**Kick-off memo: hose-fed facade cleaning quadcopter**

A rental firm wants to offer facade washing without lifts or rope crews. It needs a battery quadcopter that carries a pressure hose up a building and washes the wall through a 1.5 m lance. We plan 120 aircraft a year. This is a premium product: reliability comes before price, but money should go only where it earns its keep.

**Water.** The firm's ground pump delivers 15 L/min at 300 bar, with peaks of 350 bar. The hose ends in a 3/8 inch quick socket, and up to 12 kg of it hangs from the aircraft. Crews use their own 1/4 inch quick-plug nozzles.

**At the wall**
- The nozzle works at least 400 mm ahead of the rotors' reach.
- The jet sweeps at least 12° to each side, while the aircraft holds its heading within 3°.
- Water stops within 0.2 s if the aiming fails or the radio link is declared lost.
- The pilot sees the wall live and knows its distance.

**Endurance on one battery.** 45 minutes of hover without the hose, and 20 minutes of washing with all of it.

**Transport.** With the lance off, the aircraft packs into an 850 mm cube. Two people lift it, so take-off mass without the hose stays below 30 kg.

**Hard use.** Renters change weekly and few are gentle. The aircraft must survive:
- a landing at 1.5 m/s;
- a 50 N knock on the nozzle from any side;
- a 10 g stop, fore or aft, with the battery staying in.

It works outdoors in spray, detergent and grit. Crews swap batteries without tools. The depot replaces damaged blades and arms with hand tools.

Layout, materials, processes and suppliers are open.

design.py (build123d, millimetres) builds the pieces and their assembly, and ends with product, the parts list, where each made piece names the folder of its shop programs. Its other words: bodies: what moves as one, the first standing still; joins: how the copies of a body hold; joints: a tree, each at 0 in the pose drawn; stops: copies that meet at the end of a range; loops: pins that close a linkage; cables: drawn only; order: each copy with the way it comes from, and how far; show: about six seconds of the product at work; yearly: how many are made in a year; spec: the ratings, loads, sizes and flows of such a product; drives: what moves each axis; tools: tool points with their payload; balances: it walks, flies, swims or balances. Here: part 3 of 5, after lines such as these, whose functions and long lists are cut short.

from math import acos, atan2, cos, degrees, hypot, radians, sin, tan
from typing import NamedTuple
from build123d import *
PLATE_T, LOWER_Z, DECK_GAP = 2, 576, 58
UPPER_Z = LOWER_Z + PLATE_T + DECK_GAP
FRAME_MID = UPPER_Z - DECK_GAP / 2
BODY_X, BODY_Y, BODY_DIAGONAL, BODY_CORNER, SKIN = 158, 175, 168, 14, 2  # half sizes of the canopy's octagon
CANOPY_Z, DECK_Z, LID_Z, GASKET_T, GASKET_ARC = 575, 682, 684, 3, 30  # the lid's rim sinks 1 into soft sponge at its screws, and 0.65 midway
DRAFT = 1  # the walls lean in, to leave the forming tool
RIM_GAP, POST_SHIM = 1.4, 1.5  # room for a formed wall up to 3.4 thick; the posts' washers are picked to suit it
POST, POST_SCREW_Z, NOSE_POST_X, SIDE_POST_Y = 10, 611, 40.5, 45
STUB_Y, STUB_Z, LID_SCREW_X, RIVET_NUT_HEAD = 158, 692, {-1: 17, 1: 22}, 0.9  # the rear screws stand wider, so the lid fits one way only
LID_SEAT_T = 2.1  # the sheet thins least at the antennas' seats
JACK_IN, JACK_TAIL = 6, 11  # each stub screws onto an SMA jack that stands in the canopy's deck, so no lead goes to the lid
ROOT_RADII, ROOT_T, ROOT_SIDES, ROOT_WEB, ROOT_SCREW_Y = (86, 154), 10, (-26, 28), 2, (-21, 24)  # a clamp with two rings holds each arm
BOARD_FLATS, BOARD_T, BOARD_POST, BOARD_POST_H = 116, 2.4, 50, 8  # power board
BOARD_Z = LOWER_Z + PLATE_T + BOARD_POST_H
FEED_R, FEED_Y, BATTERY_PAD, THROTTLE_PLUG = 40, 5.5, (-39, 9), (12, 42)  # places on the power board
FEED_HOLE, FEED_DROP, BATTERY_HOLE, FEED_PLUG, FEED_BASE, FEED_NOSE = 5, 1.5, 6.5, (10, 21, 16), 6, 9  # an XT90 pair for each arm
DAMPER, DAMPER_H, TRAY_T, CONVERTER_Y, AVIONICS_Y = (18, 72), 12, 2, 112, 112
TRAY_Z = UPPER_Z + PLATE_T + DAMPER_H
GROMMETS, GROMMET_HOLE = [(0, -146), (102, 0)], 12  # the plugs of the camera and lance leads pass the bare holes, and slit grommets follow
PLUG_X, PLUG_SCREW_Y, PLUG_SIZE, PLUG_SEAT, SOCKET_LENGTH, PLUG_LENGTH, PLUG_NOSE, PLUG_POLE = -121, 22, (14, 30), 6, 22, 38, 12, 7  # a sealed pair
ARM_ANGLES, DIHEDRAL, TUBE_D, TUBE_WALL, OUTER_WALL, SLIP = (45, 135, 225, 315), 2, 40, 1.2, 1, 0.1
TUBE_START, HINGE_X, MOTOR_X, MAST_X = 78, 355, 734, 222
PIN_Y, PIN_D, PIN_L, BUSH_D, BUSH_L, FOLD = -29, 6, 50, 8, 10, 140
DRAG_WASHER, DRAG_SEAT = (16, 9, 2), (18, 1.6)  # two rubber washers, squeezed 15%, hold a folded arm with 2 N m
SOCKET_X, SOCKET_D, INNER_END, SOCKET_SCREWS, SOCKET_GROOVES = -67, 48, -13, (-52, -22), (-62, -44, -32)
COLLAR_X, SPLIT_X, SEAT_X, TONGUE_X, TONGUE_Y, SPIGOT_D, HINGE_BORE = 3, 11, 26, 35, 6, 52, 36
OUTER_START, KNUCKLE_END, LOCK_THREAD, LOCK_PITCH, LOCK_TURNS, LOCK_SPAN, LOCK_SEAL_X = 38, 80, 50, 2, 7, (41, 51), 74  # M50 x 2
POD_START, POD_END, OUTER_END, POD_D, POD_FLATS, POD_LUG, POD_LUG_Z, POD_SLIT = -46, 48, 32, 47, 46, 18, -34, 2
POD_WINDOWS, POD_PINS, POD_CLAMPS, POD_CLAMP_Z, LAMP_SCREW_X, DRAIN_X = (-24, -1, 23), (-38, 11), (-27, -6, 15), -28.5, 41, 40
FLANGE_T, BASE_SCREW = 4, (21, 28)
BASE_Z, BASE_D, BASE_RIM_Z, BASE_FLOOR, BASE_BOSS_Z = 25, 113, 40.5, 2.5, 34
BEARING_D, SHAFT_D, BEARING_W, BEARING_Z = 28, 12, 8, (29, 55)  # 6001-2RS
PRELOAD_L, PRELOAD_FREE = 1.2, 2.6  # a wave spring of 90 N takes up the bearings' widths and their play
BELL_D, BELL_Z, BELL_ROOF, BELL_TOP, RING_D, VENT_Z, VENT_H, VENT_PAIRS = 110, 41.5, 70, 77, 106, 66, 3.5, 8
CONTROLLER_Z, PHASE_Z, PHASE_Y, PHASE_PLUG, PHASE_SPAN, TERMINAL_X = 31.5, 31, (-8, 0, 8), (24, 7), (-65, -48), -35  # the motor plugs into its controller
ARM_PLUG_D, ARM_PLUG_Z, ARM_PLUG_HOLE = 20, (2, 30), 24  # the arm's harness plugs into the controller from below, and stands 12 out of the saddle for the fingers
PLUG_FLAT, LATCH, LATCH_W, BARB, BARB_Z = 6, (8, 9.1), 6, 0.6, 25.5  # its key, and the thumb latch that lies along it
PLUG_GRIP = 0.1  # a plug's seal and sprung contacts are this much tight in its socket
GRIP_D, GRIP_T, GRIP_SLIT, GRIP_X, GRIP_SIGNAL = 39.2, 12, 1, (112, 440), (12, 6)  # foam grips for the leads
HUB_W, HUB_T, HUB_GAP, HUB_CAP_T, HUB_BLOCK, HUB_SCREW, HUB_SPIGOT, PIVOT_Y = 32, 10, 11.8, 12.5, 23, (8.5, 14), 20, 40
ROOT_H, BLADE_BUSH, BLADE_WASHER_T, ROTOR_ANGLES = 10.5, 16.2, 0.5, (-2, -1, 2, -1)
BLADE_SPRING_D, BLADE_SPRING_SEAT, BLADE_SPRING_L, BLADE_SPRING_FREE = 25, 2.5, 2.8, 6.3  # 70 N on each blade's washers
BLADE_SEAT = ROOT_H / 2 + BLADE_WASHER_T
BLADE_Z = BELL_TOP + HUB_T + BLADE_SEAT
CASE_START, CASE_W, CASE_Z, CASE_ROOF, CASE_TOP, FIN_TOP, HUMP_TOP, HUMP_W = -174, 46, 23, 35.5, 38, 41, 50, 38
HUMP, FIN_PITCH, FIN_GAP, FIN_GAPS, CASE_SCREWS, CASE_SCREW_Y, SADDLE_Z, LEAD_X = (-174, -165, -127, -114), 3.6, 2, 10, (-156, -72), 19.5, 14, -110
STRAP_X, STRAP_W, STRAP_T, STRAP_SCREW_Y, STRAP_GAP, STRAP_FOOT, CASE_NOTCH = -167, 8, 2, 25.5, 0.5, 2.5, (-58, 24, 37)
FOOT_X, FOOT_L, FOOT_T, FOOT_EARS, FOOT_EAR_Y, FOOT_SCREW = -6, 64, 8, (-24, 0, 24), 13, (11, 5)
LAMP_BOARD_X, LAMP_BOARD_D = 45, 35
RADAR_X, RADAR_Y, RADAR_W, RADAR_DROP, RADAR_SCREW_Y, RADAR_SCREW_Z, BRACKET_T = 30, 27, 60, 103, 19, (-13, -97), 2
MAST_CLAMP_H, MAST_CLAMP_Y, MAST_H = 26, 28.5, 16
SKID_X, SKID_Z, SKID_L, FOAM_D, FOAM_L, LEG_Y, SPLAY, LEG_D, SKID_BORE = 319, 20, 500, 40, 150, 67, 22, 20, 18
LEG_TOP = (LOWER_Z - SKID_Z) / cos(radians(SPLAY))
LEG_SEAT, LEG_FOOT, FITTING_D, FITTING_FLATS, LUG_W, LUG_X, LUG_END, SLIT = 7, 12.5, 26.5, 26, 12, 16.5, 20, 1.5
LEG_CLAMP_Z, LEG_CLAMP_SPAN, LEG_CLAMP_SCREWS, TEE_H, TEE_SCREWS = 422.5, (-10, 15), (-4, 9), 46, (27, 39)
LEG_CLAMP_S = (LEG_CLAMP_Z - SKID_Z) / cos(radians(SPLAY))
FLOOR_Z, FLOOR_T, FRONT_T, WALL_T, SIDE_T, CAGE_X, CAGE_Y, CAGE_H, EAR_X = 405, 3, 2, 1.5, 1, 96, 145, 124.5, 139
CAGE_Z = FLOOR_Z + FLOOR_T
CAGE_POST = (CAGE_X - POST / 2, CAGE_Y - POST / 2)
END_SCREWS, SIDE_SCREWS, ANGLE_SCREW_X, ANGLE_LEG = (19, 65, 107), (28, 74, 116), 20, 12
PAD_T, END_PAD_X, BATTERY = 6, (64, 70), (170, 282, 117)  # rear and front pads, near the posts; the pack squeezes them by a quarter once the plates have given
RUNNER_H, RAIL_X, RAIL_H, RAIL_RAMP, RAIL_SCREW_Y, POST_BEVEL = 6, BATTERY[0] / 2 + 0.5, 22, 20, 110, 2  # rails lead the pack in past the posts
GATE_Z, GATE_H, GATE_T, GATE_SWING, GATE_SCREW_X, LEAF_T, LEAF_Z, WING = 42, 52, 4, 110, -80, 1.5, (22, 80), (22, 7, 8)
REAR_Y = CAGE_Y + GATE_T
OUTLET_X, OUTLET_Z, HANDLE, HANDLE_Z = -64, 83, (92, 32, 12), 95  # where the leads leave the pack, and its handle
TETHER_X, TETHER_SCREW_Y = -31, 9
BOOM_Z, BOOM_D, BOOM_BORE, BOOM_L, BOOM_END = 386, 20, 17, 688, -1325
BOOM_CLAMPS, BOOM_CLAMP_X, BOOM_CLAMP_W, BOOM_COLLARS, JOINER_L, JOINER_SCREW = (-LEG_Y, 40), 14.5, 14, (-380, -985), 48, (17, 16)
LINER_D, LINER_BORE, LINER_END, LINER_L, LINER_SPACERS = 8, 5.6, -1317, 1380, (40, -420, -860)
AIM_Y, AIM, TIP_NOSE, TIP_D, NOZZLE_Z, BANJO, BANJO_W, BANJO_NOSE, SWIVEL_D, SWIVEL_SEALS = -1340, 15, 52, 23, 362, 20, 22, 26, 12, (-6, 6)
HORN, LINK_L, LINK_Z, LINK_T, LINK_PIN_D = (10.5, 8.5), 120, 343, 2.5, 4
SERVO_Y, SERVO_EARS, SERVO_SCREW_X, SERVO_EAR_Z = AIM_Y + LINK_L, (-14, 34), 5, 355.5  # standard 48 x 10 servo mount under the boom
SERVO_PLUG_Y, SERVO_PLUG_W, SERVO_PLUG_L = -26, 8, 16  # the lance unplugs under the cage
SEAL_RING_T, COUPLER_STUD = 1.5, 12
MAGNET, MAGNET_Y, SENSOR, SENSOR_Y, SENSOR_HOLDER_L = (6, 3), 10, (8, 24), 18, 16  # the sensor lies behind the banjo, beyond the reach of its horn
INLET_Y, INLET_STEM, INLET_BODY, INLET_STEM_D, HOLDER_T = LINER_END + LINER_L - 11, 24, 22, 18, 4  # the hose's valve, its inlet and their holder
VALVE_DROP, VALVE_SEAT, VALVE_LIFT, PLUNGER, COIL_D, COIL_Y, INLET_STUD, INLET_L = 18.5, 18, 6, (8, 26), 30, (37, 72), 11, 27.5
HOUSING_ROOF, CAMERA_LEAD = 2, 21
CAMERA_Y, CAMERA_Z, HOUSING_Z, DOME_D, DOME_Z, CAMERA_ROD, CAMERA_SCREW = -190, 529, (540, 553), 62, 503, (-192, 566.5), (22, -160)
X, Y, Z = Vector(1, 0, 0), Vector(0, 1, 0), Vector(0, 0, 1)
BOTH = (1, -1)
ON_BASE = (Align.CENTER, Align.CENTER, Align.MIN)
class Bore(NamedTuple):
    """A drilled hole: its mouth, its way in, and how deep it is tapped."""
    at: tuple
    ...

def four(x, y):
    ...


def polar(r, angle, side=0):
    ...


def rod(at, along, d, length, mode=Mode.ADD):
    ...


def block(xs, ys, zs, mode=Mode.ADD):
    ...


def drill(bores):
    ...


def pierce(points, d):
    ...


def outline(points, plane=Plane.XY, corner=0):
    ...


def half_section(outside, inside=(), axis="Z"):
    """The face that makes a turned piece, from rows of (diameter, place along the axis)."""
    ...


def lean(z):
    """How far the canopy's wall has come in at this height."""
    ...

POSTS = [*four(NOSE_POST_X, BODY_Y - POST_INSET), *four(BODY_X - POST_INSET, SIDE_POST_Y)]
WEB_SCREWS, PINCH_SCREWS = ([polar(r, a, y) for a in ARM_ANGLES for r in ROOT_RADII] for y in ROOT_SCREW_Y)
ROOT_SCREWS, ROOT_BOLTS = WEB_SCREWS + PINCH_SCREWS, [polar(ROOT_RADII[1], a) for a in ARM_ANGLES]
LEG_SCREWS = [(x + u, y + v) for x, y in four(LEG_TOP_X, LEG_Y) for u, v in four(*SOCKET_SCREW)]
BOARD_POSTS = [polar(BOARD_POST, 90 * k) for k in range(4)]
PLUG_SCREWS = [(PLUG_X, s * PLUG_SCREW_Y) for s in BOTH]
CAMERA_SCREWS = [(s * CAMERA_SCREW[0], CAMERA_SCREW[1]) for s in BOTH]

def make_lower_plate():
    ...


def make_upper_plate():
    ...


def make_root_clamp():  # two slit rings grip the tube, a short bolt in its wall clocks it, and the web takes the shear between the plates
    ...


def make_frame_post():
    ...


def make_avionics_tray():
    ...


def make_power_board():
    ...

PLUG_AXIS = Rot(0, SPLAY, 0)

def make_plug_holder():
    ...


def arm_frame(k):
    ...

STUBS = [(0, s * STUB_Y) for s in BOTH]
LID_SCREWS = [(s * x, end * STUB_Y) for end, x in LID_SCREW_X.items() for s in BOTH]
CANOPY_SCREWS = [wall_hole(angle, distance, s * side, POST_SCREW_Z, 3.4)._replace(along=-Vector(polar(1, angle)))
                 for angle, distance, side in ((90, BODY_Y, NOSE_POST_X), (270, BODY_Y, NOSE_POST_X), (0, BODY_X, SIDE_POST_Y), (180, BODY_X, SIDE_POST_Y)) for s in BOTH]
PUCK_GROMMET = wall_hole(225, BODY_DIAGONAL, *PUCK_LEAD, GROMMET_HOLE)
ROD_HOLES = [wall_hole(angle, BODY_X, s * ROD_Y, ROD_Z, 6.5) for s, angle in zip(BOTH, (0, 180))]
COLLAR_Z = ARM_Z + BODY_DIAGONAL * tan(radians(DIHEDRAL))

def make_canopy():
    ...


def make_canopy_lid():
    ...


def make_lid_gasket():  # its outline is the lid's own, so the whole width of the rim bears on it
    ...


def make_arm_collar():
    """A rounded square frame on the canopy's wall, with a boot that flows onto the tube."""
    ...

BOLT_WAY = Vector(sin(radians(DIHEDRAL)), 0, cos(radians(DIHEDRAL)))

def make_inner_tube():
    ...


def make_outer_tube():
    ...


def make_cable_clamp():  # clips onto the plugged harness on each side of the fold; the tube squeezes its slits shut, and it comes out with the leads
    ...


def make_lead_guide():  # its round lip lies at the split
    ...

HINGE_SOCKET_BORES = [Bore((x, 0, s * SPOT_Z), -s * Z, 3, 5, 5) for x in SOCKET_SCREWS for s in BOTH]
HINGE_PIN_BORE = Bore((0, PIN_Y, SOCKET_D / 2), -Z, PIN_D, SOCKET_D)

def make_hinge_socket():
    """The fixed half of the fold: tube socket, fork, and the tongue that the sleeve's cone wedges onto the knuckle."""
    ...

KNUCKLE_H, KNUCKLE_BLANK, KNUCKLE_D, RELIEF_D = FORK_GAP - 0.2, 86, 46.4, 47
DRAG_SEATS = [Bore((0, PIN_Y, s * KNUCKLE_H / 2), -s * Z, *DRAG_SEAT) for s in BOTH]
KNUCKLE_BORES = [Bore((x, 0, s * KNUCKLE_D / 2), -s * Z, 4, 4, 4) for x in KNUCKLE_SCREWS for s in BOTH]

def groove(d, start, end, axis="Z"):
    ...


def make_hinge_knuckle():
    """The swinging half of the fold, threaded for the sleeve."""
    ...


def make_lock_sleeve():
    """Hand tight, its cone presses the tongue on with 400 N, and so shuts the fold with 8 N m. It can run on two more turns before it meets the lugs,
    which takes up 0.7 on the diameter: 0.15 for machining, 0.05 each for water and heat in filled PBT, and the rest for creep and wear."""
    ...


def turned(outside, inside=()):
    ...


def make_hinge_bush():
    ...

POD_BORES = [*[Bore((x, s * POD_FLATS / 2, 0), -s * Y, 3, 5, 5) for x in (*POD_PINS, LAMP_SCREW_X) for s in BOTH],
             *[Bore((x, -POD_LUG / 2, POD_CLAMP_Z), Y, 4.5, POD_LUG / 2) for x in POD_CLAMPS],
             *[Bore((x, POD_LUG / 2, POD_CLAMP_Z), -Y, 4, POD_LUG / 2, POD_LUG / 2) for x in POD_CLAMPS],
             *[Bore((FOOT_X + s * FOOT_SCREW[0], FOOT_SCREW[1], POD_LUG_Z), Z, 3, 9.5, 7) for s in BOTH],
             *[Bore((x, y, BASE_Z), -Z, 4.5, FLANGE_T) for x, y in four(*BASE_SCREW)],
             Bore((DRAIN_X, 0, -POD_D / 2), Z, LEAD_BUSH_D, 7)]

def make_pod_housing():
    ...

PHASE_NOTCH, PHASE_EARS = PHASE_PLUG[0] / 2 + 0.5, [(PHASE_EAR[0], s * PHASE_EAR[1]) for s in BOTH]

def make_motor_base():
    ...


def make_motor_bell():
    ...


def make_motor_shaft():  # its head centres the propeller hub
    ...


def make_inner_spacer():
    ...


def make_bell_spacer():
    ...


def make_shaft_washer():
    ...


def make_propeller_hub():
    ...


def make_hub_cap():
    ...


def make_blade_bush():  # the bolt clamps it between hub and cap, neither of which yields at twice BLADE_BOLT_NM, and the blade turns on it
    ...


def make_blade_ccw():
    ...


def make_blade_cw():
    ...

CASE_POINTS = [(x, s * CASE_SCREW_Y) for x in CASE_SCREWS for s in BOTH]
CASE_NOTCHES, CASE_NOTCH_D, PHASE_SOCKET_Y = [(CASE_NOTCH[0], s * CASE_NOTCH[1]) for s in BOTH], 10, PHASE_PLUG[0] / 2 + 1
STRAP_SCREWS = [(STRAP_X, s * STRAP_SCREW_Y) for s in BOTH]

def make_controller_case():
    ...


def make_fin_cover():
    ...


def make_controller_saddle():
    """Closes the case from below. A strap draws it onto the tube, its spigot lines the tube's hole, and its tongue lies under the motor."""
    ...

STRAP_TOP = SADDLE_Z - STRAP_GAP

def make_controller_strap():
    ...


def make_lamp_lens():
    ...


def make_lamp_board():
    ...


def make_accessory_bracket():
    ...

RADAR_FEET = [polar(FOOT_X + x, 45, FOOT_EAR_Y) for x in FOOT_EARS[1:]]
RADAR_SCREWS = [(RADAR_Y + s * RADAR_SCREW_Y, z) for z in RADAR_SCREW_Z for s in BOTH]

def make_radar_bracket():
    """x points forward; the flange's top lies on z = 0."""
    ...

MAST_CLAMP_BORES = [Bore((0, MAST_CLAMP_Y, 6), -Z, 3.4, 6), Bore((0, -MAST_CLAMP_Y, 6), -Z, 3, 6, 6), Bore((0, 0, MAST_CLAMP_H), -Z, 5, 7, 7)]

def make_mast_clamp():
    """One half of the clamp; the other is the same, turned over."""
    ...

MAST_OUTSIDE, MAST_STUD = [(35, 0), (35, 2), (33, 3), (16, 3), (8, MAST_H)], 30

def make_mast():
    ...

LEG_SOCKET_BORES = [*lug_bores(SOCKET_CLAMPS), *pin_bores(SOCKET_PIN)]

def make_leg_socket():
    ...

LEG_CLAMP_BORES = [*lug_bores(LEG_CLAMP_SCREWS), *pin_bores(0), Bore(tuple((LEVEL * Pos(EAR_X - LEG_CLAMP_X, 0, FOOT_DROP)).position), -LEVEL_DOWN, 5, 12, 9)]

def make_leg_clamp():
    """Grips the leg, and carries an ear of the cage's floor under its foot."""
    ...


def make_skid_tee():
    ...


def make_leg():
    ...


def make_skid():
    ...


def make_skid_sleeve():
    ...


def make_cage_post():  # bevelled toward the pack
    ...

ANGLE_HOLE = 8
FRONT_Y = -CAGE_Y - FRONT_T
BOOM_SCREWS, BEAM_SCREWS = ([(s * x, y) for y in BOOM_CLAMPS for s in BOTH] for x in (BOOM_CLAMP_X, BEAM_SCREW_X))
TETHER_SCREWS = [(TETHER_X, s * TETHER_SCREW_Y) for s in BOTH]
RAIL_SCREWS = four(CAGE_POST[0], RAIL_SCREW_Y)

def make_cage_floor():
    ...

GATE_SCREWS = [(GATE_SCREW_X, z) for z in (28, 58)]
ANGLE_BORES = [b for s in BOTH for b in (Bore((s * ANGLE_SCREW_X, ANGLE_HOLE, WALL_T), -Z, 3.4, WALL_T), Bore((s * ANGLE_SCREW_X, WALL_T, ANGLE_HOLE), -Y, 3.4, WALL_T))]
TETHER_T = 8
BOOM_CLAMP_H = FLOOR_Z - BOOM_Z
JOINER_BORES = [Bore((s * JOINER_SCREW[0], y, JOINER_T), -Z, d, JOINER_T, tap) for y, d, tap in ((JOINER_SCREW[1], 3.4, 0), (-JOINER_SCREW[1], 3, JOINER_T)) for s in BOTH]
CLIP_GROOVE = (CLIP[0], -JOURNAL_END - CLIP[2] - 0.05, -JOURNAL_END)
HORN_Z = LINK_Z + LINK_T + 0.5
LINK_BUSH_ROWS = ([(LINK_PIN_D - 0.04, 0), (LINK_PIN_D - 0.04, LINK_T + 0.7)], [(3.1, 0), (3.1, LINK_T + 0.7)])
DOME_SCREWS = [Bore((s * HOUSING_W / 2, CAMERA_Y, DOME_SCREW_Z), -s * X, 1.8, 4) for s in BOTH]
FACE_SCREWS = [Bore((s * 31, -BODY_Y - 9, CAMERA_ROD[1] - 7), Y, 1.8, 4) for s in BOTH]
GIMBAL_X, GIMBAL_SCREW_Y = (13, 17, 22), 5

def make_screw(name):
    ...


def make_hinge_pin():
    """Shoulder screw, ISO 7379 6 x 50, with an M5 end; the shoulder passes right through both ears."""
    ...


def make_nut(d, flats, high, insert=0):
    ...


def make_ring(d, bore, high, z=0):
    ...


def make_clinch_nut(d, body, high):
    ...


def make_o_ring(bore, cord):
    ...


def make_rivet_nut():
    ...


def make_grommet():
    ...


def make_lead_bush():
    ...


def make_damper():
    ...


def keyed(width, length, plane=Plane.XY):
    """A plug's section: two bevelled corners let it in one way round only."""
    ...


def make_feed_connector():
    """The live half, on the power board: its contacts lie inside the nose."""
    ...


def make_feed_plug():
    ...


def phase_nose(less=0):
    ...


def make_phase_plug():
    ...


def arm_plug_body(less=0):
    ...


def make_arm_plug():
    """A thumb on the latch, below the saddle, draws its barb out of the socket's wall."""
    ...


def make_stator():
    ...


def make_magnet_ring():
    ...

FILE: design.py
def make_controller_board():
    top, plugs = CONTROLLER_Z + 1.6, [phase_nose(PLUG_GRIP), arm_plug_body(PLUG_GRIP)]
    with BuildPart() as board:
        block((-164, -68), (-14.5, 14.5), (CONTROLLER_Z, top))
        with Locations((-104, 0, top)):
            with GridLocations(12, 14, 6, 2):
                Box(10, 11, CASE_ROOF - top, align=ON_BASE)  # transistors against the case
        for y in (-9, 0, 9):
            rod((-162, y, CONTROLLER_Z - 3.8), X, 8, 26)  # bus capacitors
        block((-72, -BASE_D / 2 - 0.5), (-PHASE_SOCKET_Y, PHASE_SOCKET_Y), (CASE_Z, CASE_ROOF))  # socket for the motor
        rod((LEAD_X, 0, CASE_Z), Z, ARM_PLUG_D + 4, CONTROLLER_Z - CASE_Z)  # socket for the arm's harness
        add(plugs, mode=Mode.SUBTRACT)
        for reach, low in ((LATCH[1], CASE_Z), (LATCH[1] + BARB + 0.3, BARB_Z)):  # the latch's way, and the ledge that its barb catches
            block((LEAD_X, LEAD_X + reach), (-LATCH_W / 2 - 0.2, LATCH_W / 2 + 0.2), (low, ARM_PLUG_Z[1]), Mode.SUBTRACT)
    return board.part


def make_module(size, sockets=()):
    """A cased electronic unit on z = 0, with its keyed sockets as (x, y) on its walls."""
    with BuildPart() as module:
        with BuildSketch():
            RectangleRounded(size[0], size[1], 3)
        extrude(amount=size[2])
        chamfer(module.faces().sort_by(Axis.Z)[-1].edges(), 1)
        for x, y in sockets:
            with Locations((x, y, size[2] / 2)):
                Box(*((4, 9) if abs(x) == size[0] / 2 else (9, 4)), 6)
    return module.part


def make_battery():
    with BuildPart() as pack:
        Box(*BATTERY, align=ON_BASE)
        fillet(pack.edges().filter_by(Axis.Y), 6)
        chamfer([edge for k in (0, -1) for edge in pack.faces().sort_by(Axis.Y)[k].edges()], 2)
        block((OUTLET_X - 15, OUTLET_X + 15), (0, BATTERY[1] / 2 + 5), (OUTLET_Z - 9, OUTLET_Z + 9))
        with BuildSketch(Plane((0, BATTERY[1] / 2, HANDLE_Z))):
            RectangleRounded(HANDLE[0], 2 * HANDLE[1], 14)
            RectangleRounded(HANDLE[0] - 14, 2 * HANDLE[1] - 14, 7, mode=Mode.SUBTRACT)
        extrude(amount=HANDLE[2] / 2, both=True)
    return pack.part


def make_power_socket():
    """The aircraft's half: two pins, which are dead while they are bare, stand inside a keyed shroud. Its mating face is z = 0."""
    wide, long = PLUG_SIZE
    with BuildPart() as socket:
        with BuildSketch():
            RectangleRounded(wide, long, 3)
        extrude(amount=SOCKET_LENGTH)
        extrude(keyed(wide - 3, long - 3), PLUG_NOSE, mode=Mode.SUBTRACT)
        for s in BOTH:
            rod((0, s * PLUG_POLE, 1), Z, 8, PLUG_NOSE)
        extrude(outline([(long / 2 - 1, 2), (long / 2, 2), (long / 2 + 0.7, 5), (long / 2 - 1, 5)], Plane.YZ), 3, both=True)  # barb for the latch
    return socket.part


def make_battery_plug():
    """The pack's half: its live contacts lie deep in the nose, and a thumb latch holds it."""
    wide, long = PLUG_SIZE
    end = long / 2
    with BuildPart() as plug:
        with BuildSketch():
            RectangleRounded(wide, long, 3)
        extrude(amount=-PLUG_LENGTH)
        extrude(keyed(wide - 3, long - 3), PLUG_NOSE)
        for s in BOTH:
            rod((0, s * PLUG_POLE, 1), Z, 8, PLUG_NOSE, Mode.SUBTRACT)
        extrude(outline([(end - 1, -22), (end + 2.3, -22), (end + 2.3, 8), (end + 1, 8), (end + 0.1, 5.1), (end + 0.8, 5.1), (end + 0.8, -18), (end - 1, -18)], Plane.YZ), 3, both=True)
    return plug.part


def make_servo_plug(pins):
    """One half of the lance's connector; its mating face is z = 0."""
    with BuildPart() as half:
        with BuildSketch():
            RectangleRounded(SERVO_PLUG_W, SERVO_PLUG_W, 1.5)
        extrude(amount=SERVO_PLUG_L if pins else -SERVO_PLUG_L)
        rod((0, 0, 0), -Z, 5, 6, Mode.ADD if pins else Mode.SUBTRACT)
    return half.part


def make_stub_antenna():
    """Screws on by hand, and seals on the lid."""
    with BuildPart() as antenna:
        revolve(half_section([(27, 0), (27, 17), (25, 17), (25, 53), (23, 54)]), Axis.Z)
        drill([Bore((0, 0, 0), Z, 6, JACK_IN + 1)])
    return antenna.part


JACK_L = STUB_Z + JACK_IN - DECK_Z + SKIN


def make_antenna_jack():  # its flange lies under the deck
    return turned([(4, -JACK_TAIL), (4, -2), (9.5, -2), (9.5, 0), (6, 0), (6, JACK_L)])


def make_rod_antenna():
    """Its stud passes the canopy's wall along -x; the rod hangs from the elbow."""
    with BuildPart() as antenna:
        with BuildSketch(Plane.XZ):
            add(outline([(0, 6), (5, 6), (6.5, 4), (6.5, -40), (4.7, -89), (3.6, -90), (3.3, -133), (2, -134), (0, -134)]))
        revolve(axis=Axis.Z)
        rod((0, 0, 0), -X, 11, 23)
        rod((0, 0, 0), -X, 6, 30)
    return antenna.part


def make_puck():
    with BuildPart() as puck:
        revolve(half_section([(14, 0), (18, 5), (62, 6), (66, 8), (66, 20), (64, 21), (59, 21), (59, 19)], [(0, 0), (0, 19)]), Axis.Z)
        drill([Bore((0, 0, 0), Z, 5, 10)])
    return puck.part


def make_puck_radome():
    with BuildPart() as radome:
        revolve(half_section([(59, 19), (59, 21.5), (55, 22.5)]), Axis.Z)
        rod((*polar(25, 225), 21), Z, 7, 3)  # marks the compass's tail
    return radome.part


def make_radar():
    with BuildPart() as radar:
        with BuildSketch(Plane.YZ.offset(RADAR_X)):
            with Locations((RADAR_Y, sum(RADAR_SCREW_Z) / 2 - 1)):
                RectangleRounded(50, 72, 4)
        extrude(amount=13)
        chamfer(radar.faces().sort_by(Axis.X)[-1].edges(), 1.2)
        with BuildSketch(Plane.YZ.offset(RADAR_X + 13)):  # seam round the radome
            with Locations((RADAR_Y, sum(RADAR_SCREW_Z) / 2 - 1)):
                RectangleRounded(45, 67, 3)
                RectangleRounded(43, 65, 2, mode=Mode.SUBTRACT)
        extrude(amount=-0.8, mode=Mode.SUBTRACT)
        rod((RADAR_X + 6.5, RADAR_Y, sum(RADAR_SCREW_Z) / 2 + 34), Z, 6, 6)  # the lead's sleeve
        with BuildSketch(Plane.YZ.offset(RADAR_X)):
            with Locations(*[(RADAR_Y + s * RADAR_SCREW_Y, sum(RADAR_SCREW_Z) / 2) for s in BOTH]):
                RectangleRounded(11, RADAR_SCREW_Z[0] - RADAR_SCREW_Z[1] + 10, 4)
            pierce(RADAR_SCREWS, 3.4)
        extrude(amount=2.5)
    return radar.part


def make_camera():
    with BuildPart() as camera:
        Sphere(19, rotation=(0, 90, 0))
        Box(2 * GIMBAL_X[0], 40, 40, mode=Mode.INTERSECT)
        groove(36.6, -0.6, 0.6, "X")  # seam of its two shells
        rod((0, -12, 0), -Y, 13, 8)
        rod((0, -19, 0), -Y, 9, 1, Mode.SUBTRACT)
    return camera.part


def make_tilt_stator():
    with BuildPart() as stator:
        rod((GIMBAL_X[1] + 0.2, 0, 0), X, 20, GIMBAL_X[2] - GIMBAL_X[1] - 0.2)
        rod((GIMBAL_X[1] + 0.2, 0, 0), X, 4.06, 4, Mode.SUBTRACT)
        drill([Bore((GIMBAL_X[2], s * GIMBAL_SCREW_Y, 0), -X, 2, 4) for s in BOTH])
    return stator.part


def make_tilt_rotor():
    with BuildPart() as rotor:
        rod((GIMBAL_X[0], 0, 0), X, 20, GIMBAL_X[1] - GIMBAL_X[0])
        rod((GIMBAL_X[0], 0, 0), X, 4, 8)
    return rotor.part


def make_servo():
    """Hangs output down; z is measured from the link's top."""
    ear = SERVO_EAR_Z - HORN_Z
    with BuildPart() as servo:
        block((-10, 10), (SERVO_EARS[0] + 4, SERVO_EARS[1] - 4), (5, 29))
        block((-9.5, 9.5), (SERVO_EARS[0] - 3.5, SERVO_EARS[1] + 3.5), (ear - 2.5, ear))
        drill([Bore((0, 0, 5), Z, 6.06, 6), *[Bore((s * SERVO_SCREW_X, y, ear), -Z, 3.4, 3) for y in SERVO_EARS for s in BOTH]])
    return servo.part


def make_servo_horn():
    with BuildPart() as horn:
        with BuildSketch():
            Circle(5.5)
            with Locations((HORN[0] / 2, HORN[1] / 2)):
                SlotCenterToCenter(hypot(*HORN), 7, rotation=degrees(atan2(HORN[1], HORN[0])))
            pierce([HORN], 3)
        extrude(amount=4.5)
        rod((0, 0, 0), Z, 6, 11)
    return horn.part


def make_quick_coupler():
    """M14 x 1.5 male to 1/4 inch quick socket, along +z from its shoulder."""
    with BuildPart() as coupler:
        revolve(half_section([(14, -COUPLER_STUD), (14, 0), (17, 0), (17, 24), (22, 25), (22, 32), (20.5, 33), (20.5, 42), (23, 43), (23, 47), (21, 48)],
                             [(6.5, -COUPLER_STUD), (6.5, 28), (11.8, 28), (11.8, 48)]), Axis.Z)
        with BuildSketch():
            RegularPolygon(9.5, 6, major_radius=False)
            Circle(4, mode=Mode.SUBTRACT)
        extrude(amount=14)
    return coupler.part


def make_nozzle():
    """1/4 inch quick plug with a 1.2 mm orifice."""
    return turned([(11.8, 28), (11.8, 50), (10, 50), (10, 60)], [(5, 28), (5, 55), (1.2, 58), (1.2, 60)])


def make_nozzle_cap():
    with BuildPart() as cap:
        revolve(half_section([(17, 50), (23, 54), (24.5, 60), (23.5, 61)], [(10, 50), (10, 61)]), Axis.Z)
        for angle in (35, 68, 112, 145, 215, 248, 292, 325):
            rod((*polar(16.4, angle), 50), Z, 10, 11, Mode.SUBTRACT)  # finger flutes
        for s in BOTH:
            rod((s * 11.8, 0, 55), Z, 5.5, 6)
    return cap.part

VALVE_PORT = Bore((0, INLET_STEM, -VALVE_DROP), Z, 14, INLET_STUD + 0.5, INLET_STUD + 0.5)


def make_water_valve():  # an angle valve on the liner's end, with its coil to the rear; its pilot stage and closing spring are not drawn
    with BuildPart() as valve:
        with BuildSketch(Plane.XZ):
            RegularPolygon(8, 6, major_radius=False)
        extrude(amount=-12)
        block((-INLET_BODY / 2, INLET_BODY / 2), (12, COIL_Y[0]), (-VALVE_DROP, 9))
        rod((0, COIL_Y[0], 0), Y, COIL_D, COIL_Y[1] - COIL_Y[0])
        rod((0, COIL_Y[1], 0), Y, 14, 5)
        drill([Bore((0, 0, 0), Y, LINER_D, 11), Bore((0, 0, 0), Y, 5.5, VALVE_SEAT), Bore((0, VALVE_SEAT, 0), Y, PLUNGER[0] + 0.06, PLUNGER[1] + VALVE_LIFT),
               VALVE_PORT, Bore((0, INLET_STEM - 2, -VALVE_DROP), Z, 6, VALVE_DROP)])
    return valve.part


def make_valve_plunger():
    with BuildPart() as plunger:
        rod((0, VALVE_SEAT, 0), Y, *PLUNGER)
    return plunger.part


def make_hose_inlet():  # M14 x 1.5 stud, ISO 9974, to a swivelling 3/8 inch quick plug that points down; its shoulder is z = 0
    rows = [(14, 0), (14, 8), (11.5, 9), (11.5, 13), (14, 14), (14, 19), (INLET_STEM_D, 19), (INLET_STEM_D, INLET_L), (14, INLET_L), (14, INLET_L + INLET_STUD)]
    with BuildPart() as inlet:
        revolve(half_section([(d, z - INLET_L) for d, z in rows], [(6, -INLET_L), (6, INLET_STUD - 4), (10, INLET_STUD)]), Axis.Z)
        for s in BOTH:
            block((-10, 10), (s * 8, s * 10), (-10, -2), Mode.SUBTRACT)  # spanner flats
    return inlet.part


# ================================================================ where everything goes
def facing(at, way):
    return Location(Plane(at, z_dir=way))


def upright(points, z):
    return [Pos(x, y, z) for x, y in points]


def hanging(points, z):
    return [Pos(x, y, z) * Rot(180, 0, 0) for x, y in points]


def heads(bores, lift=0):
    """Places of screws that go into these holes, through a piece that thick."""
    return [facing(Vector(b.at) - b.along * lift, -b.along) for b in bores]


def each(frames, *places):
    return [frame * place for frame in frames for place in places]


FRONT_LEFT, FRONT_RIGHT = 2, 3
ARMS = [arm_frame(k) for k in range(4)]
FOLDS = each(ARMS, Pos(HINGE_X, 0, 0))
PODS = each(ARMS, Pos(MOTOR_X, 0, 0))
ROTORS = [pod * Rot(0, 0, angle) for pod, angle in zip(PODS, ROTOR_ANGLES)]
PIVOTS = each(ROTORS, *[Rot(0, 0, a) * Pos(0, PIVOT_Y, BLADE_Z) for a in (0, 180)])
SIDES = [Rot(0, 0, a) for a in (0, 180)]
LEGS = each(SIDES, *[Pos(SKID_X, s * LEG_Y, SKID_Z) * Rot(0, -SPLAY, 0) for s in BOTH])
LEG_SOCKETS, LEG_CLAMPS = each(LEGS, Pos(0, 0, LEG_TOP)), each(LEGS, Pos(0, 0, LEG_CLAMP_S))
ROD_SEATS = [Pos(hole.at) * side * Rot(0, -DRAFT, 0) for hole, side in zip(ROD_HOLES, SIDES)]
MAST = ARMS[FRONT_LEFT] * Pos(MAST_X, 0, 0)
RADAR = PODS[FRONT_RIGHT] * Pos(0, 0, POD_LUG_Z - FOOT_T) * Rot(0, 0, -45)
PLUG = Pos(PLUG_X, 0, LOWER_Z) * PLUG_AXIS
EYE = Pos(0, CAMERA_Y, CAMERA_Z)
BANJO_AT = Pos(0, AIM_Y, NOZZLE_Z)
JET = BANJO_AT * Pos(0, -BANJO_NOSE - SEAL_RING_T, 0) * Rot(90, 0, 0)
SERVO_PLUG = Pos(GROMMETS[1][0], SERVO_PLUG_Y, FLOOR_Z - SERVO_PLUG_W / 2) * Rot(90, 0, 0)
SERVO = Pos(0, SERVO_Y, HORN_Z)
JOINER = Pos(0, BOOM_END + BOOM_L, BOOM_Z)
FORWARD, OVER, FLIP, HERE = Rot(0, 0, 90), Rot(0, 180, 0), Rot(180, 0, 0), Pos(0, 0, 0)
LOWER_TOP, UPPER_TOP, ROOF_Z, FLIGHT_Z = LOWER_Z + PLATE_T, UPPER_Z + PLATE_T, CAGE_Z + CAGE_H, TRAY_Z + TRAY_T
INLET = Pos(0, INLET_Y, BOOM_Z)
PLUG_FACE = PLUG * Pos(0, 0, -PLUG_SEAT - SOCKET_LENGTH)
FEEDS = [Rot(0, 0, a) * Pos(FEED_R, 0, BOARD_Z + BOARD_T) for a in ARM_ANGLES]
GATE_LOCK = Pos(CAGE_POST[0], CAGE_Y, CAGE_Z + GATE_Z) * Rot(-90, 0, 0)
LEAF_SCREWS = [(-CAGE_X - SIDE_T, CAGE_POST[1], CAGE_Z + z) for z in SIDE_SCREWS[:2]]
LINK_PINS = [(HORN[0], y + HORN[1]) for y in (AIM_Y, SERVO_Y)]
FLIGHT, CONVERTER, AVIONICS = (46, 68, 20), (56, 30, 14), (60, 40, 18)
FLIGHT_PORTS = {"board": (23, 0), "throttles": (23, 16), "supply": (23, -16), "puck": (-23, -16), "rtk": (0, 34), "radio": (0, -34)}
RTK_PORTS = {"flight": (0, -20), "rear": (-30, 0), "front": (30, 0)}
RADIO_PORTS = {"flight": (0, 20), "camera": (-12, -20), "supply": (12, -20), "right": (30, 0), "left": (-30, 0)}
CONVERTER_PORTS = [(s * 10, -15) for s in BOTH]

PLACES = {
    "Lower plate": [Pos(0, 0, LOWER_Z)],
    "Upper plate": [Pos(0, 0, UPPER_Z)],
    "Root clamp": each([Rot(0, 0, a) for a in ARM_ANGLES], Pos(sum(ROOT_RADII) / 2, 0, FRAME_MID)),
    "Lower clamp screw": hanging(WEB_SCREWS, LOWER_Z),
    "Root pinch screw": hanging(PINCH_SCREWS, LOWER_Z),
    "Upper clamp screw": upright(ROOT_SCREWS, UPPER_TOP),
    "Arm bolt": hanging(ROOT_BOLTS, LOWER_Z),
    "Frame post": [Pos(x, y, LOWER_TOP) * Rot(0, 0, 90 * (k < 4)) for k, (x, y) in enumerate(POSTS)],
    "Lower post screw": hanging(POSTS, LOWER_Z),
    "Upper post screw": upright(POSTS, UPPER_TOP),
    "Board standoff": upright(BOARD_POSTS, LOWER_TOP),
    "Standoff screw": hanging(BOARD_POSTS, LOWER_Z),
    "Power board": [Pos(0, 0, BOARD_Z)],
    "Feed connector": FEEDS,
    "Feed plug": each(FEEDS, Pos(0, 0, FEED_BASE)),
    "Board screw": upright(BOARD_POSTS, BOARD_Z + BOARD_T),
    "Converter 12 V": [Pos(0, CONVERTER_Y, LOWER_TOP)],
    "Converter 5 V": [Pos(0, -CONVERTER_Y, LOWER_TOP) * SIDES[1]],
    "Grommet": [*upright(GROMMETS, LOWER_Z), facing(PUCK_GROMMET.at, PUCK_GROMMET.along), Pos(0, CAMERA_Y + CAMERA_LEAD, HOUSING_Z[1] - HOUSING_ROOF)],
    "Plug holder": [Pos(PLUG_X, 0, LOWER_Z)],
    "Holder screw": upright(PLUG_SCREWS, LOWER_TOP),
    "Power socket": [PLUG_FACE],
    "Battery plug": [PLUG_FACE],
    "Damper": upright(four(*DAMPER), UPPER_TOP),
    "Damper screw": hanging(four(*DAMPER), UPPER_Z),
    "Avionics tray": [Pos(0, 0, TRAY_Z)],
    "Tray screw": upright(four(*DAMPER), FLIGHT_Z),
    "Flight controller": [Pos(0, 0, FLIGHT_Z)],
    "RTK receiver": [Pos(0, AVIONICS_Y, UPPER_TOP)],
    "Radio": [Pos(0, -AVIONICS_Y, UPPER_TOP)],
    "Canopy": [HERE],
    "Canopy screw": heads(CANOPY_SCREWS, 0.05),
    "Post washer": [facing((x, y, POST_SCREW_Z), -b.along) * Pos(0, 0, POST / 2) for b in CANOPY_SCREWS for x, y in POSTS if hypot(x - b.at[0], y - b.at[1]) < POST],
    "Rivet nut": upright(LID_SCREWS, DECK_Z),
    "Lid spacer": upright(LID_SCREWS, DECK_Z + RIVET_NUT_HEAD),
    "Lid gasket": [Pos(0, 0, DECK_Z)],
    "Canopy lid": [HERE],
    "Lid washer": upright(LID_SCREWS, STUB_Z),
    "Lid screw": upright(LID_SCREWS, STUB_Z + 0.5),
    "Stub antenna": upright(STUBS, STUB_Z),
    "Antenna jack": upright(STUBS, DECK_Z - SKIN),
    "Stub antenna nut": upright(STUBS, DECK_Z),
    "Rod antenna": each(ROD_SEATS, Pos(23, 0, 0)),
    "Rod antenna nut": each(ROD_SEATS, Pos(-SKIN, 0, 0) * Rot(0, -90, 0) * FORWARD),
    # arms
    "Arm collar": each(ARMS, Pos((BODY_DIAGONAL - lean(COLLAR_Z)) / BOLT_WAY.Z, 0, 0)),
    "Inner tube": each(ARMS, Pos(TUBE_START, 0, 0)),
    "Cable clamp": each(ARMS, *[Pos(x, 0, 0) * Location(Plane.YZ) for x in GRIP_X]),
    "Hinge socket": FOLDS,
    "Socket screw": each(FOLDS, *heads(HINGE_SOCKET_BORES)),
    "Hinge pin": each(FOLDS, Pos(HINGE_PIN_BORE.at)),
    "Hinge washer": each(FOLDS, *hanging([(0, PIN_Y)], -SOCKET_D / 2)),
    "Hinge nut": each(FOLDS, *hanging([(0, PIN_Y)], SOCKET_D / 2 - PIN_L)),
    "Hinge knuckle": FOLDS,
    "Hinge bush": each(FOLDS, *upright([(0, PIN_Y)], -KNUCKLE_H / 2), *hanging([(0, PIN_Y)], KNUCKLE_H / 2)),
    "Drag washer": each(FOLDS, *heads(DRAG_SEATS, -DRAG_SEAT[1])),
    "Lead guide": each(FOLDS, *[facing((SPLIT_X + s * SLIP, 0, 0), s * X) for s in (-1, 1)]),
    "Knuckle screw": each(FOLDS, *heads(KNUCKLE_BORES, -0.3)),
    "Sleeve seal": each(FOLDS, Pos(LOCK_SEAL_X, 0, 0) * Rot(0, 90, 0)),
    "Lock sleeve": FOLDS,
    "Outer tube": each(FOLDS, Pos(OUTER_START, 0, 0)),
    "Pod housing": PODS,
    "Pod clamp screw": each(PODS, *heads(POD_BORES[6:9])),
    "Pod pin screw": each(PODS, *heads(POD_BORES[:4])),
    "Lamp screw": each(PODS, *heads(POD_BORES[4:6], -0.18)),
    "Lamp lens": PODS,
    "Lamp board": each(PODS, Pos(LAMP_BOARD_X, 0, 0) * Rot(0, 90, 0)),
    "Accessory bracket": each(PODS, Pos(FOOT_X, 0, POD_LUG_Z)),
    "Accessory screw": each(PODS, *heads(POD_BORES[12:14], FOOT_T - 3.5)),
    "Controller saddle": PODS,
    "Controller board": PODS,
    "Controller case": PODS,
    "Controller strap": PODS,
    "Strap screw": each(PODS, *hanging(STRAP_SCREWS, STRAP_TOP - STRAP_FOOT)),
    "Arm plug": PODS,
    "Fin cover": each(PODS, Pos((HUMP[1] + HUMP[2]) / 2, 0, HUMP_TOP)),
    "Case screw": each(PODS, *hanging(CASE_POINTS, SADDLE_Z)),
    "Motor base": PODS,
    "Phase plug": PODS,
    "Phase plug screw": each(PODS, *hanging(PHASE_EARS, BASE_Z)),
    "Motor screw": each(PODS, *hanging(four(*BASE_SCREW), BASE_Z - FLANGE_T)),
    "Stator": PODS,
    "Bearing outer ring": each(PODS, *[Pos(0, 0, z) for z in BEARING_Z]),
    "Bearing spring": each(PODS, Pos(0, 0, BEARING_Z[0] - PRELOAD_L)),
    # rotors
    "Bearing inner ring": each(PODS, *[Pos(0, 0, z) for z in BEARING_Z]),
    "Inner spacer": each(ROTORS, Pos(0, 0, BEARING_Z[0] + BEARING_W)),
    "Bell spacer": each(ROTORS, Pos(0, 0, BEARING_Z[1] + BEARING_W)),
    "Motor bell": ROTORS,
    "Magnet ring": ROTORS,
    "Motor shaft": ROTORS,
    "Shaft washer": each(ROTORS, Pos(0, 0, BEARING_Z[0] - 3.5)),
    "Shaft screw": each(ROTORS, *hanging([(0, 0)], BEARING_Z[0] - 3.4)),  # clamps the bearings; no torque passes it
    "Propeller hub": each(ROTORS, Pos(0, 0, BELL_TOP)),
    "Hub screw": each(ROTORS, *upright(four(*HUB_SCREW), BELL_TOP + HUB_T)),
    "Hub cap": each(ROTORS, Pos(0, 0, BELL_TOP + HUB_T + HUB_GAP)),
    "Blade bolt": each(PIVOTS, Pos(0, 0, HUB_GAP + HUB_CAP_T - BLADE_SEAT)),
    "Lower blade washer": each(PIVOTS, Pos(0, 0, -BLADE_SEAT)),
    "Upper blade washer": each(PIVOTS, Pos(0, 0, ROOT_H / 2)),
    "Blade spring": each(PIVOTS, Pos(0, 0, BLADE_SEAT)),
    "Blade bush": each(PIVOTS, Pos(0, 0, -BLADE_SEAT)),
    "Blade CCW": PIVOTS[0:2] + PIVOTS[4:6],
    "Blade CW": PIVOTS[2:4] + PIVOTS[6:8],
    # sensors on the front arms
    "Mast clamp": [MAST, MAST * FLIP],
    "Mast clamp screw": each([MAST, MAST * FLIP], *heads(MAST_CLAMP_BORES[:1])),
    "Mast stud": [MAST * Pos(0, 0, MAST_CLAMP_H + MAST_STUD - 5.5)],
    "Mast": [MAST * Pos(0, 0, MAST_CLAMP_H)],
    "Compass puck": [MAST * Pos(0, 0, MAST_CLAMP_H + MAST_H)],
    "Puck radome": [MAST * Pos(0, 0, MAST_CLAMP_H + MAST_H)],
    "Lead bush": [PODS[FRONT_RIGHT] * Pos(DRAIN_X, 0, -23), Pos(*GROMMETS[1], FLOOR_Z)],
    "Radar bracket": [RADAR],
    "Radar bracket screw": each([RADAR], *hanging(RADAR_FEET, -BRACKET_T)),
    "Radar bracket nut": each([RADAR], *[Pos(*p, FOOT_T) * Rot(0, 0, 45) for p in RADAR_FEET]),
    "Radar": [RADAR],
    "Radar nut": each([RADAR], *[facing((RADAR_X - BRACKET_T, *p), -X) for p in RADAR_SCREWS]),
    "Radar screw": each([RADAR], *[facing((RADAR_X + 2.5, *p), X) for p in RADAR_SCREWS]),
    # landing gear
    "Leg socket": LEG_SOCKETS,
    "Leg socket screw": upright(LEG_SCREWS, LOWER_TOP),
    "Leg": each(LEGS, Pos(0, 0, LEG_FOOT) * Rot(0, -90, 0)),
    "Leg clamp": LEG_CLAMPS,
    "Socket pinch screw": each(LEG_SOCKETS, *heads(LEG_SOCKET_BORES[0:4:2])),
    "Socket pin screw": each(LEG_SOCKETS, *heads(LEG_SOCKET_BORES[4:])),
    "Clamp pinch screw": each(LEG_CLAMPS, *heads(LEG_CLAMP_BORES[0:4:2])),
    "Clamp pin screw": each(LEG_CLAMPS, *heads(LEG_CLAMP_BORES[4:6])),
    "Skid tee": LEGS,
    "Tee screw": each(LEGS, *[Pos(LUG_X, -LUG_W / 2, z) * Rot(90, 0, 0) for z in TEE_SCREWS]),
    "Tee nut": each(LEGS, *[Pos(LUG_X, LUG_W / 2, z) * Rot(-90, 0, 0) * FORWARD for z in TEE_SCREWS]),
    "Skid": each(SIDES, Pos(SKID_X, -SKID_L / 2, SKID_Z) * FORWARD),
    "Skid sleeve": each(SIDES, *[Pos(SKID_X, y, SKID_Z) * FORWARD for y in (-SKID_L / 2, SKID_L / 2 - FOAM_L)]),
    # battery cage
    "Cage floor": [Pos(0, 0, FLOOR_Z)],
    "Cage hanger screw": hanging(four(EAR_X, LEG_Y), FLOOR_Z),
    "Cage post": [Pos(x, y, CAGE_Z) * SIDES[x < 0] for x, y in four(*CAGE_POST)],
    "Cage floor screw": hanging(four(*CAGE_POST), FLOOR_Z),
    "Cage front": [Pos(0, -CAGE_Y, CAGE_Z) * Rot(90, 0, 0)],
    "Cage front screw": [facing((s * CAGE_POST[0], FRONT_Y, CAGE_Z + z), -Y) for z in END_SCREWS for s in BOTH],
    "Cage side": each(SIDES, Pos(CAGE_X, 0, CAGE_Z) * FORWARD * Rot(90, 0, 0)),
    "Cage side screw": [facing(at, X * s) for s in BOTH for end in BOTH for z in SIDE_SCREWS
                        if (at := (s * (CAGE_X + SIDE_T), end * CAGE_POST[1], CAGE_Z + z)) not in LEAF_SCREWS],
    "Cage roof": [Pos(0, 0, ROOF_Z)],
    "Cage roof screw": upright(four(*CAGE_POST), ROOF_Z + SIDE_T),
    "Cage angle": [Pos(0, FRONT_Y, CAGE_Z) * SIDES[1]],
    "Cage angle nut": [facing((s * ANGLE_SCREW_X, -CAGE_Y, CAGE_Z + ANGLE_HOLE), Y) for s in BOTH],
    "Cage angle screw": each([Pos(0, FRONT_Y, CAGE_Z) * SIDES[1]], *heads(ANGLE_BORES)),
    "Cage gate": [Pos(0, REAR_Y, CAGE_Z) * Rot(90, 0, 0)],
    "Gate nut": [facing((x, CAGE_Y, CAGE_Z + z), -Y) for x, z in GATE_SCREWS],
    "Gate screw": [facing((x, REAR_Y + LEAF_T, CAGE_Z + z), Y) for x, z in GATE_SCREWS],
    "Gate hinge": [Pos(0, 0, CAGE_Z)],
    "Gate leaf": [Pos(0, 0, CAGE_Z)],
    "Gate hinge screw": [facing(Vector(at) - X * LEAF_T, -X) for at in LEAF_SCREWS],
    "Gate lock": [GATE_LOCK],
    "Gate wing": [GATE_LOCK],
    "Battery rail": each(SIDES, Pos(0, 0, CAGE_Z)),
    "Rail screw": hanging(RAIL_SCREWS, FLOOR_Z),
    "Battery pad": [side * Pos(s * x, CAGE_Y, CAGE_Z + GATE_Z) * Rot(90, 0, 0) for side, x in zip(SIDES, END_PAD_X) for s in BOTH],
    "Battery": [Pos(0, 0, CAGE_Z + RUNNER_H)],
    "Tether eye": [Pos(TETHER_X - TETHER_T / 2, 0, FLOOR_Z) * FORWARD * Rot(90, 0, 0)],
    "Tether screw": upright(TETHER_SCREWS, CAGE_Z),
    # lance
    "Boom saddle": [Pos(0, y, BOOM_Z) for y in BOOM_CLAMPS],
    "Boom saddle screw": upright(BOOM_SCREWS + BEAM_SCREWS, CAGE_Z),
    "Boom cap": [Pos(0, y, BOOM_Z) * OVER for y in BOOM_CLAMPS],
    "Boom cap screw": hanging(BOOM_SCREWS[:2], BOOM_Z - BOOM_CLAMP_H),
    "Inlet holder": [Pos(0, BOOM_CLAMPS[1], BOOM_Z - BOOM_CLAMP_H)],
    "Inlet holder screw": hanging(BOOM_SCREWS[2:], BOOM_Z - BOOM_CLAMP_H - HOLDER_T),
    "Boom tube": [Pos(0, BOOM_END + k * BOOM_L, BOOM_Z) * FORWARD for k in (0, 1)],
    "Boom joiner": [JOINER, JOINER * FLIP],
    "Joiner screw": each([JOINER, JOINER * FLIP], *heads(JOINER_BORES[:2])),
    "Boom collar": [Pos(0, y, BOOM_Z) for y in BOOM_COLLARS],
    "Pressure liner": [Pos(0, LINER_END, BOOM_Z) * FORWARD],
    "Liner spacer": [Pos(0, y, BOOM_Z) * Rot(-90, 0, 0) for y in LINER_SPACERS],
    "Water valve": [INLET],
    "Valve plunger": [INLET],
    "Hose inlet": [INLET * Pos(VALVE_PORT.at)],
    "Lance tip": [Pos(0, AIM_Y, BOOM_Z) * FORWARD],
    "Swivel pin": [BANJO_AT],
    "Swivel seal": each([BANJO_AT], *[Pos(0, 0, z) for z in SWIVEL_SEALS]),
    "Seal O-ring": each([BANJO_AT], *[Pos(0, 0, z) for z in SWIVEL_SEALS]),
    "Swivel clip": [BANJO_AT * Pos(0, 0, CLIP_GROOVE[1] + 0.03)],
    "Servo hanger": [Pos(0, SERVO_Y + y, BOOM_Z) * Rot(0, 0, a) for y, a in zip(SERVO_EARS, (180, 0))],
    "Sensor holder": [Pos(0, AIM_Y + SENSOR_Y + SENSOR[1] / 2, BOOM_Z)],
    "Aim sensor": [facing((0, AIM_Y + SENSOR_Y, NOZZLE_Z), Y)],
    "Aim magnet": [facing((0, AIM_Y + MAGNET_Y, NOZZLE_Z), Y)],
    "Servo": [SERVO],
    "Servo screw": hanging([(s * SERVO_SCREW_X, SERVO_Y + y) for y in SERVO_EARS for s in BOTH], SERVO_EAR_Z - 2.5),
    "Servo horn": [SERVO],
    "Banjo": [BANJO_AT],
    "Servo socket": [SERVO_PLUG],
    "Servo plug": [SERVO_PLUG],
    "Coupler seal": [JET * Pos(0, 0, -SEAL_RING_T)],
    "Quick coupler": [JET],
    "Nozzle": [JET],
    "Nozzle cap": [JET],
    "Aim link": [Pos(*LINK_PINS[0], LINK_Z)],
    "Link bush": hanging(LINK_PINS, HORN_Z),
    "Link screw": hanging(LINK_PINS, HORN_Z - LINK_BUSH_ROWS[0][1][1]),
    # camera
    "Camera nut": upright(CAMERA_SCREWS, LOWER_TOP),
    "Camera bracket": [HERE],
    "Camera bracket screw": hanging(CAMERA_SCREWS, CANOPY_Z - 5),
    "Camera housing": [HERE],
    "Camera rod": [Pos(-15, *CAMERA_ROD) * Rot(0, 90, 0)],
    "Camera rod screw": [facing((s * 27, *CAMERA_ROD), s * X) for s in BOTH],
    "Tilt stator": [EYE],
    "Tilt screw": [EYE * facing((GIMBAL_X[2] + 3, s * GIMBAL_SCREW_Y, 0), X) for s in BOTH],
    "Tilt rotor": [EYE],
    "Camera": [EYE],
    "Camera dome": [Pos(0, CAMERA_Y, DOME_Z)],
    "Dome screw": heads(DOME_SCREWS),
    "Camera face screw": heads(FACE_SCREWS),
}

# every metal thread without a nylon insert or patch is set with thread locker
SCREWS = {
    "ISO7380 M4x8": ["Lower clamp screw", "Upper clamp screw", "Leg socket screw", "Boom saddle screw"], "ISO4762 M5x14": ["Arm bolt"],
    "ISO7380 M3x8": ["Lower post screw", "Upper post screw", "Cage front screw", "Cage side screw", "Cage floor screw", "Gate hinge screw", "Gate screw", "Phase plug screw"],
    "ISO7380 M3x5": ["Standoff screw", "Cage roof screw", "Cage angle screw", "Socket screw", "Pod pin screw", "Socket pin screw", "Clamp pin screw"],
    "ISO7380 M3x6": ["Board screw", "Damper screw", "Tray screw", "Radar screw"], "ISO7380 M3x16": ["Case screw"], "ISO7380 M3x20": ["Lid screw"], "ISO7380 M5x10": ["Cage hanger screw"],
    "ISO7380 M3x10": ["Tether screw", "Camera bracket screw", "Canopy screw"], "ISO4762 M3x8": ["Link screw"], "ISO4762 M3x10": ["Accessory screw", "Joiner screw"],
    "ISO4762 M3x12": ["Socket pinch screw", "Clamp pinch screw", "Mast clamp screw"],
    "ISO4762 M3x16": ["Tee screw", "Radar bracket screw"],
    "ISO4762 M4x12": ["Motor screw"], "ISO4762 M4x16": ["Pod clamp screw", "Hub screw"], "ISO4762 M4x20": ["Camera rod screw"],
    "ISO4762 M4x30": ["Boom cap screw"], "ISO4762 M4x35": ["Inlet holder screw"], "ISO4762 M4x40": ["Root pinch screw"], "ISO4762 M10x35": ["Blade bolt"],
    "ISO4762 M2x6": ["Tilt screw"], "ISO10642 M5x12": ["Shaft screw"], "ISO4026 M3x4": ["Lamp screw"], "ISO4026 M4x5": ["Knuckle screw"],
    "TAPPING 2.9x9.5": ["Holder screw", "Servo screw", "Strap screw", "Rail screw"], "TAPPING 2.2x6.5": ["Dome screw", "Camera face screw"],
}
SCREW_OF = {name: size for size, names in SCREWS.items() for name in names}


def placed(name, piece=None):
    piece = make_screw(SCREW_OF[name]) if piece is None else piece
    return [place * piece for place in PLACES[name]]


if __name__ == "__main__":
    m3_nut, m6_nut, m3_clinch = make_nut(3, 5.5, 2.4, 1.6), make_nut(6, 10, 3), make_clinch_nut(3, 6.3, 1.5)
    blade_washer = make_ring(28, BLADE_BUSH, BLADE_WASHER_T)
    converter = make_module(CONVERTER, CONVERTER_PORTS)
    assembly = Compound(children=[
        *placed("Lower plate", make_lower_plate()),  # Lower plate
        *placed("Upper plate", make_upper_plate()),  # Upper plate
        *placed("Root clamp", make_root_clamp()),  # Root clamp
        *placed("Lower clamp screw"),  # Lower clamp screw
        *placed("Root pinch screw"),  # Root pinch screw
        *placed("Upper clamp screw"),  # Upper clamp screw
        *placed("Arm bolt"),  # Arm bolt
        *placed("Frame post", make_frame_post()),  # Frame post
        *placed("Lower post screw"),  # Lower post screw
        *placed("Upper post screw"),  # Upper post screw
        *placed("Board standoff", make_nut(3, 5.5, BOARD_POST_H)),  # Board standoff
        *placed("Standoff screw"),  # Standoff screw
        *placed("Power board", make_power_board()),  # Power board
        *placed("Feed connector", make_feed_connector()),  # Feed connector
        *placed("Feed plug", make_feed_plug()),  # Feed plug
        *placed("Board screw"),  # Board screw
        *placed("Converter 12 V", converter),  # Converter 12 V
        *placed("Converter 5 V", converter),  # Converter 5 V
        *placed("Grommet", make_grommet()),  # Grommet
        *placed("Plug holder", make_plug_holder()),  # Plug holder
        *placed("Holder screw"),  # Holder screw
        *placed("Power socket", make_power_socket()),  # Power socket
        *placed("Battery plug", make_battery_plug()),  # Battery plug
        *placed("Damper", make_damper()),  # Damper
        *placed("Damper screw"),  # Damper screw
        *placed("Avionics tray", make_avionics_tray()),  # Avionics tray
        *placed("Tray screw"),  # Tray screw
        *placed("Flight controller", make_module(FLIGHT, FLIGHT_PORTS.values())),  # Flight controller
        *placed("RTK receiver", make_module(AVIONICS, RTK_PORTS.values())),  # RTK receiver
        *placed("Radio", make_module(AVIONICS, RADIO_PORTS.values())),  # Radio
        *placed("Canopy", make_canopy()),  # Canopy
        *placed("Canopy screw"),  # Canopy screw
        *placed("Post washer", make_ring(7, 3.2, POST_SHIM)),  # Post washer
        *placed("Rivet nut", make_rivet_nut()),  # Rivet nut
        *placed("Lid spacer", make_ring(7, 3.2, STUB_Z - LID_SEAT_T - DECK_Z - RIVET_NUT_HEAD)),  # Lid spacer
        *placed("Lid gasket", make_lid_gasket()),  # Lid gasket
        *placed("Canopy lid", make_canopy_lid()),  # Canopy lid
        *placed("Lid washer", make_ring(7, 3.2, 0.5)),  # Lid washer
        *placed("Lid screw"),  # Lid screw
        *placed("Stub antenna", make_stub_antenna()),  # Stub antenna

        *placed("Antenna jack", make_antenna_jack()),  # Antenna jack
        *placed("Stub antenna nut", m6_nut),  # Stub antenna nut
        *placed("Rod antenna", make_rod_antenna()),  # Rod antenna
        *placed("Rod antenna nut", m6_nut),  # Rod antenna nut
        *placed("Arm collar", make_arm_collar()),  # Arm collar
        *placed("Inner tube", make_inner_tube()),  # Inner tube
        *placed("Cable clamp", make_cable_clamp()),  # Cable clamp
        *placed("Hinge socket", make_hinge_socket()),  # Hinge socket
        *placed("Socket screw"),  # Socket screw
        *placed("Hinge pin", make_hinge_pin()),  # Hinge pin
        *placed("Hinge washer", make_ring(12, PIN_D + SLIP, PIN_L - SOCKET_D)),  # Hinge washer
        *placed("Hinge nut", make_nut(5, 8, 4.7, 1.5)),  # Hinge nut
        *placed("Hinge knuckle", make_hinge_knuckle()),  # Hinge knuckle
        *placed("Hinge bush", make_hinge_bush()),  # Hinge bush
        *placed("Drag washer", make_ring(*DRAG_WASHER)),  # Drag washer
        *placed("Lead guide", make_lead_guide()),  # Lead guide
        *placed("Knuckle screw"),  # Knuckle screw
        *placed("Sleeve seal", make_o_ring(44, 1.5)),  # Sleeve seal
        *placed("Lock sleeve", make_lock_sleeve()),  # Lock sleeve
        *placed("Outer tube", make_outer_tube()),  # Outer tube
        *placed("Pod housing", make_pod_housing()),  # Pod housing
        *placed("Pod clamp screw"),  # Pod clamp screw
        *placed("Pod pin screw"),  # Pod pin screw
        *placed("Lamp screw"),  # Lamp screw
        *placed("Lamp lens", make_lamp_lens()),  # Lamp lens
        *placed("Lamp board", make_lamp_board()),  # Lamp board
        *placed("Accessory bracket", make_accessory_bracket()),  # Accessory bracket
        *placed("Accessory screw"),  # Accessory screw
        *placed("Controller saddle", make_controller_saddle()),  # Controller saddle
        *placed("Controller board", make_controller_board()),  # Controller board
        *placed("Controller case", make_controller_case()),  # Controller case
        *placed("Controller strap", make_controller_strap()),  # Controller strap
        *placed("Strap screw"),  # Strap screw
        *placed("Arm plug", make_arm_plug()),  # Arm plug
        *placed("Fin cover", make_fin_cover()),  # Fin cover
        *placed("Case screw"),  # Case screw
        *placed("Motor base", make_motor_base()),  # Motor base
        *placed("Phase plug", make_phase_plug()),  # Phase plug
        *placed("Phase plug screw"),  # Phase plug screw
        *placed("Motor screw"),  # Motor screw
        *placed("Stator", make_stator()),  # Stator
        *placed("Bearing outer ring", make_ring(BEARING_D, 17.2, BEARING_W)),  # Bearing outer ring
        *placed("Bearing spring", make_ring(BEARING_D - 0.4, 23.6, PRELOAD_L)),  # Bearing spring
        *placed("Bearing inner ring", make_ring(17.1, SHAFT_D, BEARING_W)),  # Bearing inner ring
        *placed("Inner spacer", make_inner_spacer()),  # Inner spacer
        *placed("Bell spacer", make_bell_spacer()),  # Bell spacer
        *placed("Motor bell", make_motor_bell()),  # Motor bell
        *placed("Magnet ring", make_magnet_ring()),  # Magnet ring
        *placed("Motor shaft", make_motor_shaft()),  # Motor shaft
        *placed("Shaft washer", make_shaft_washer()),  # Shaft washer
        *placed("Shaft screw"),  # Shaft screw
        *placed("Propeller hub", make_propeller_hub()),  # Propeller hub
        *placed("Hub screw"),  # Hub screw
        *placed("Hub cap", make_hub_cap()),  # Hub cap
        *placed("Blade bolt"),  # Blade bolt
        *placed("Lower blade washer", blade_washer),  # Lower blade washer
        *placed("Upper blade washer", blade_washer),  # Upper blade washer
        *placed("Blade spring", make_ring(BLADE_SPRING_D - 0.4, 19, BLADE_SPRING_L)),  # Blade spring
        *placed("Blade bush", make_blade_bush()),  # Blade bush
        *placed("Blade CCW", make_blade_ccw()),  # Blade CCW
        *placed("Blade CW", make_blade_cw()),  # Blade CW
        *placed("Mast clamp", make_mast_clamp()),  # Mast clamp
        *placed("Mast clamp screw"),  # Mast clamp screw
        *placed("Mast stud", turned([(5, -MAST_STUD), (5, 0)])),  # Mast stud
        *placed("Mast", make_mast()),  # Mast
        *placed("Compass puck", make_puck()),  # Compass puck
        *placed("Puck radome", make_puck_radome()),  # Puck radome
        *placed("Lead bush", make_lead_bush()),  # Lead bush
        *placed("Radar bracket", make_radar_bracket()),  # Radar bracket
        *placed("Radar bracket screw"),  # Radar bracket screw
        *placed("Radar bracket nut", m3_nut),  # Radar bracket nut
        *placed("Radar", make_radar()),  # Radar
        *placed("Radar nut", m3_clinch),  # Radar nut
        *placed("Radar screw"),  # Radar screw
        *placed("Leg socket", make_leg_socket()),  # Leg socket
        *placed("Leg socket screw"),  # Leg socket screw
        *placed("Leg", make_leg()),  # Leg
        *placed("Leg clamp", make_leg_clamp()),  # Leg clamp
        *placed("Socket pinch screw"),  # Socket pinch screw
        *placed("Socket pin screw"),  # Socket pin screw
        *placed("Clamp pinch screw"),  # Clamp pinch screw
        *placed("Clamp pin screw"),  # Clamp pin screw
        *placed("Skid tee", make_skid_tee()),  # Skid tee
        *placed("Tee screw"),  # Tee screw
        *placed("Tee nut", m3_nut),  # Tee nut
        *placed("Skid", make_skid()),  # Skid
        *placed("Skid sleeve", make_skid_sleeve()),  # Skid sleeve
        *placed("Cage floor", make_cage_floor()),  # Cage floor
        *placed("Cage hanger screw"),  # Cage hanger screw
        *placed("Cage post", make_cage_post()),  # Cage post
        *placed("Cage floor screw"),  # Cage floor screw
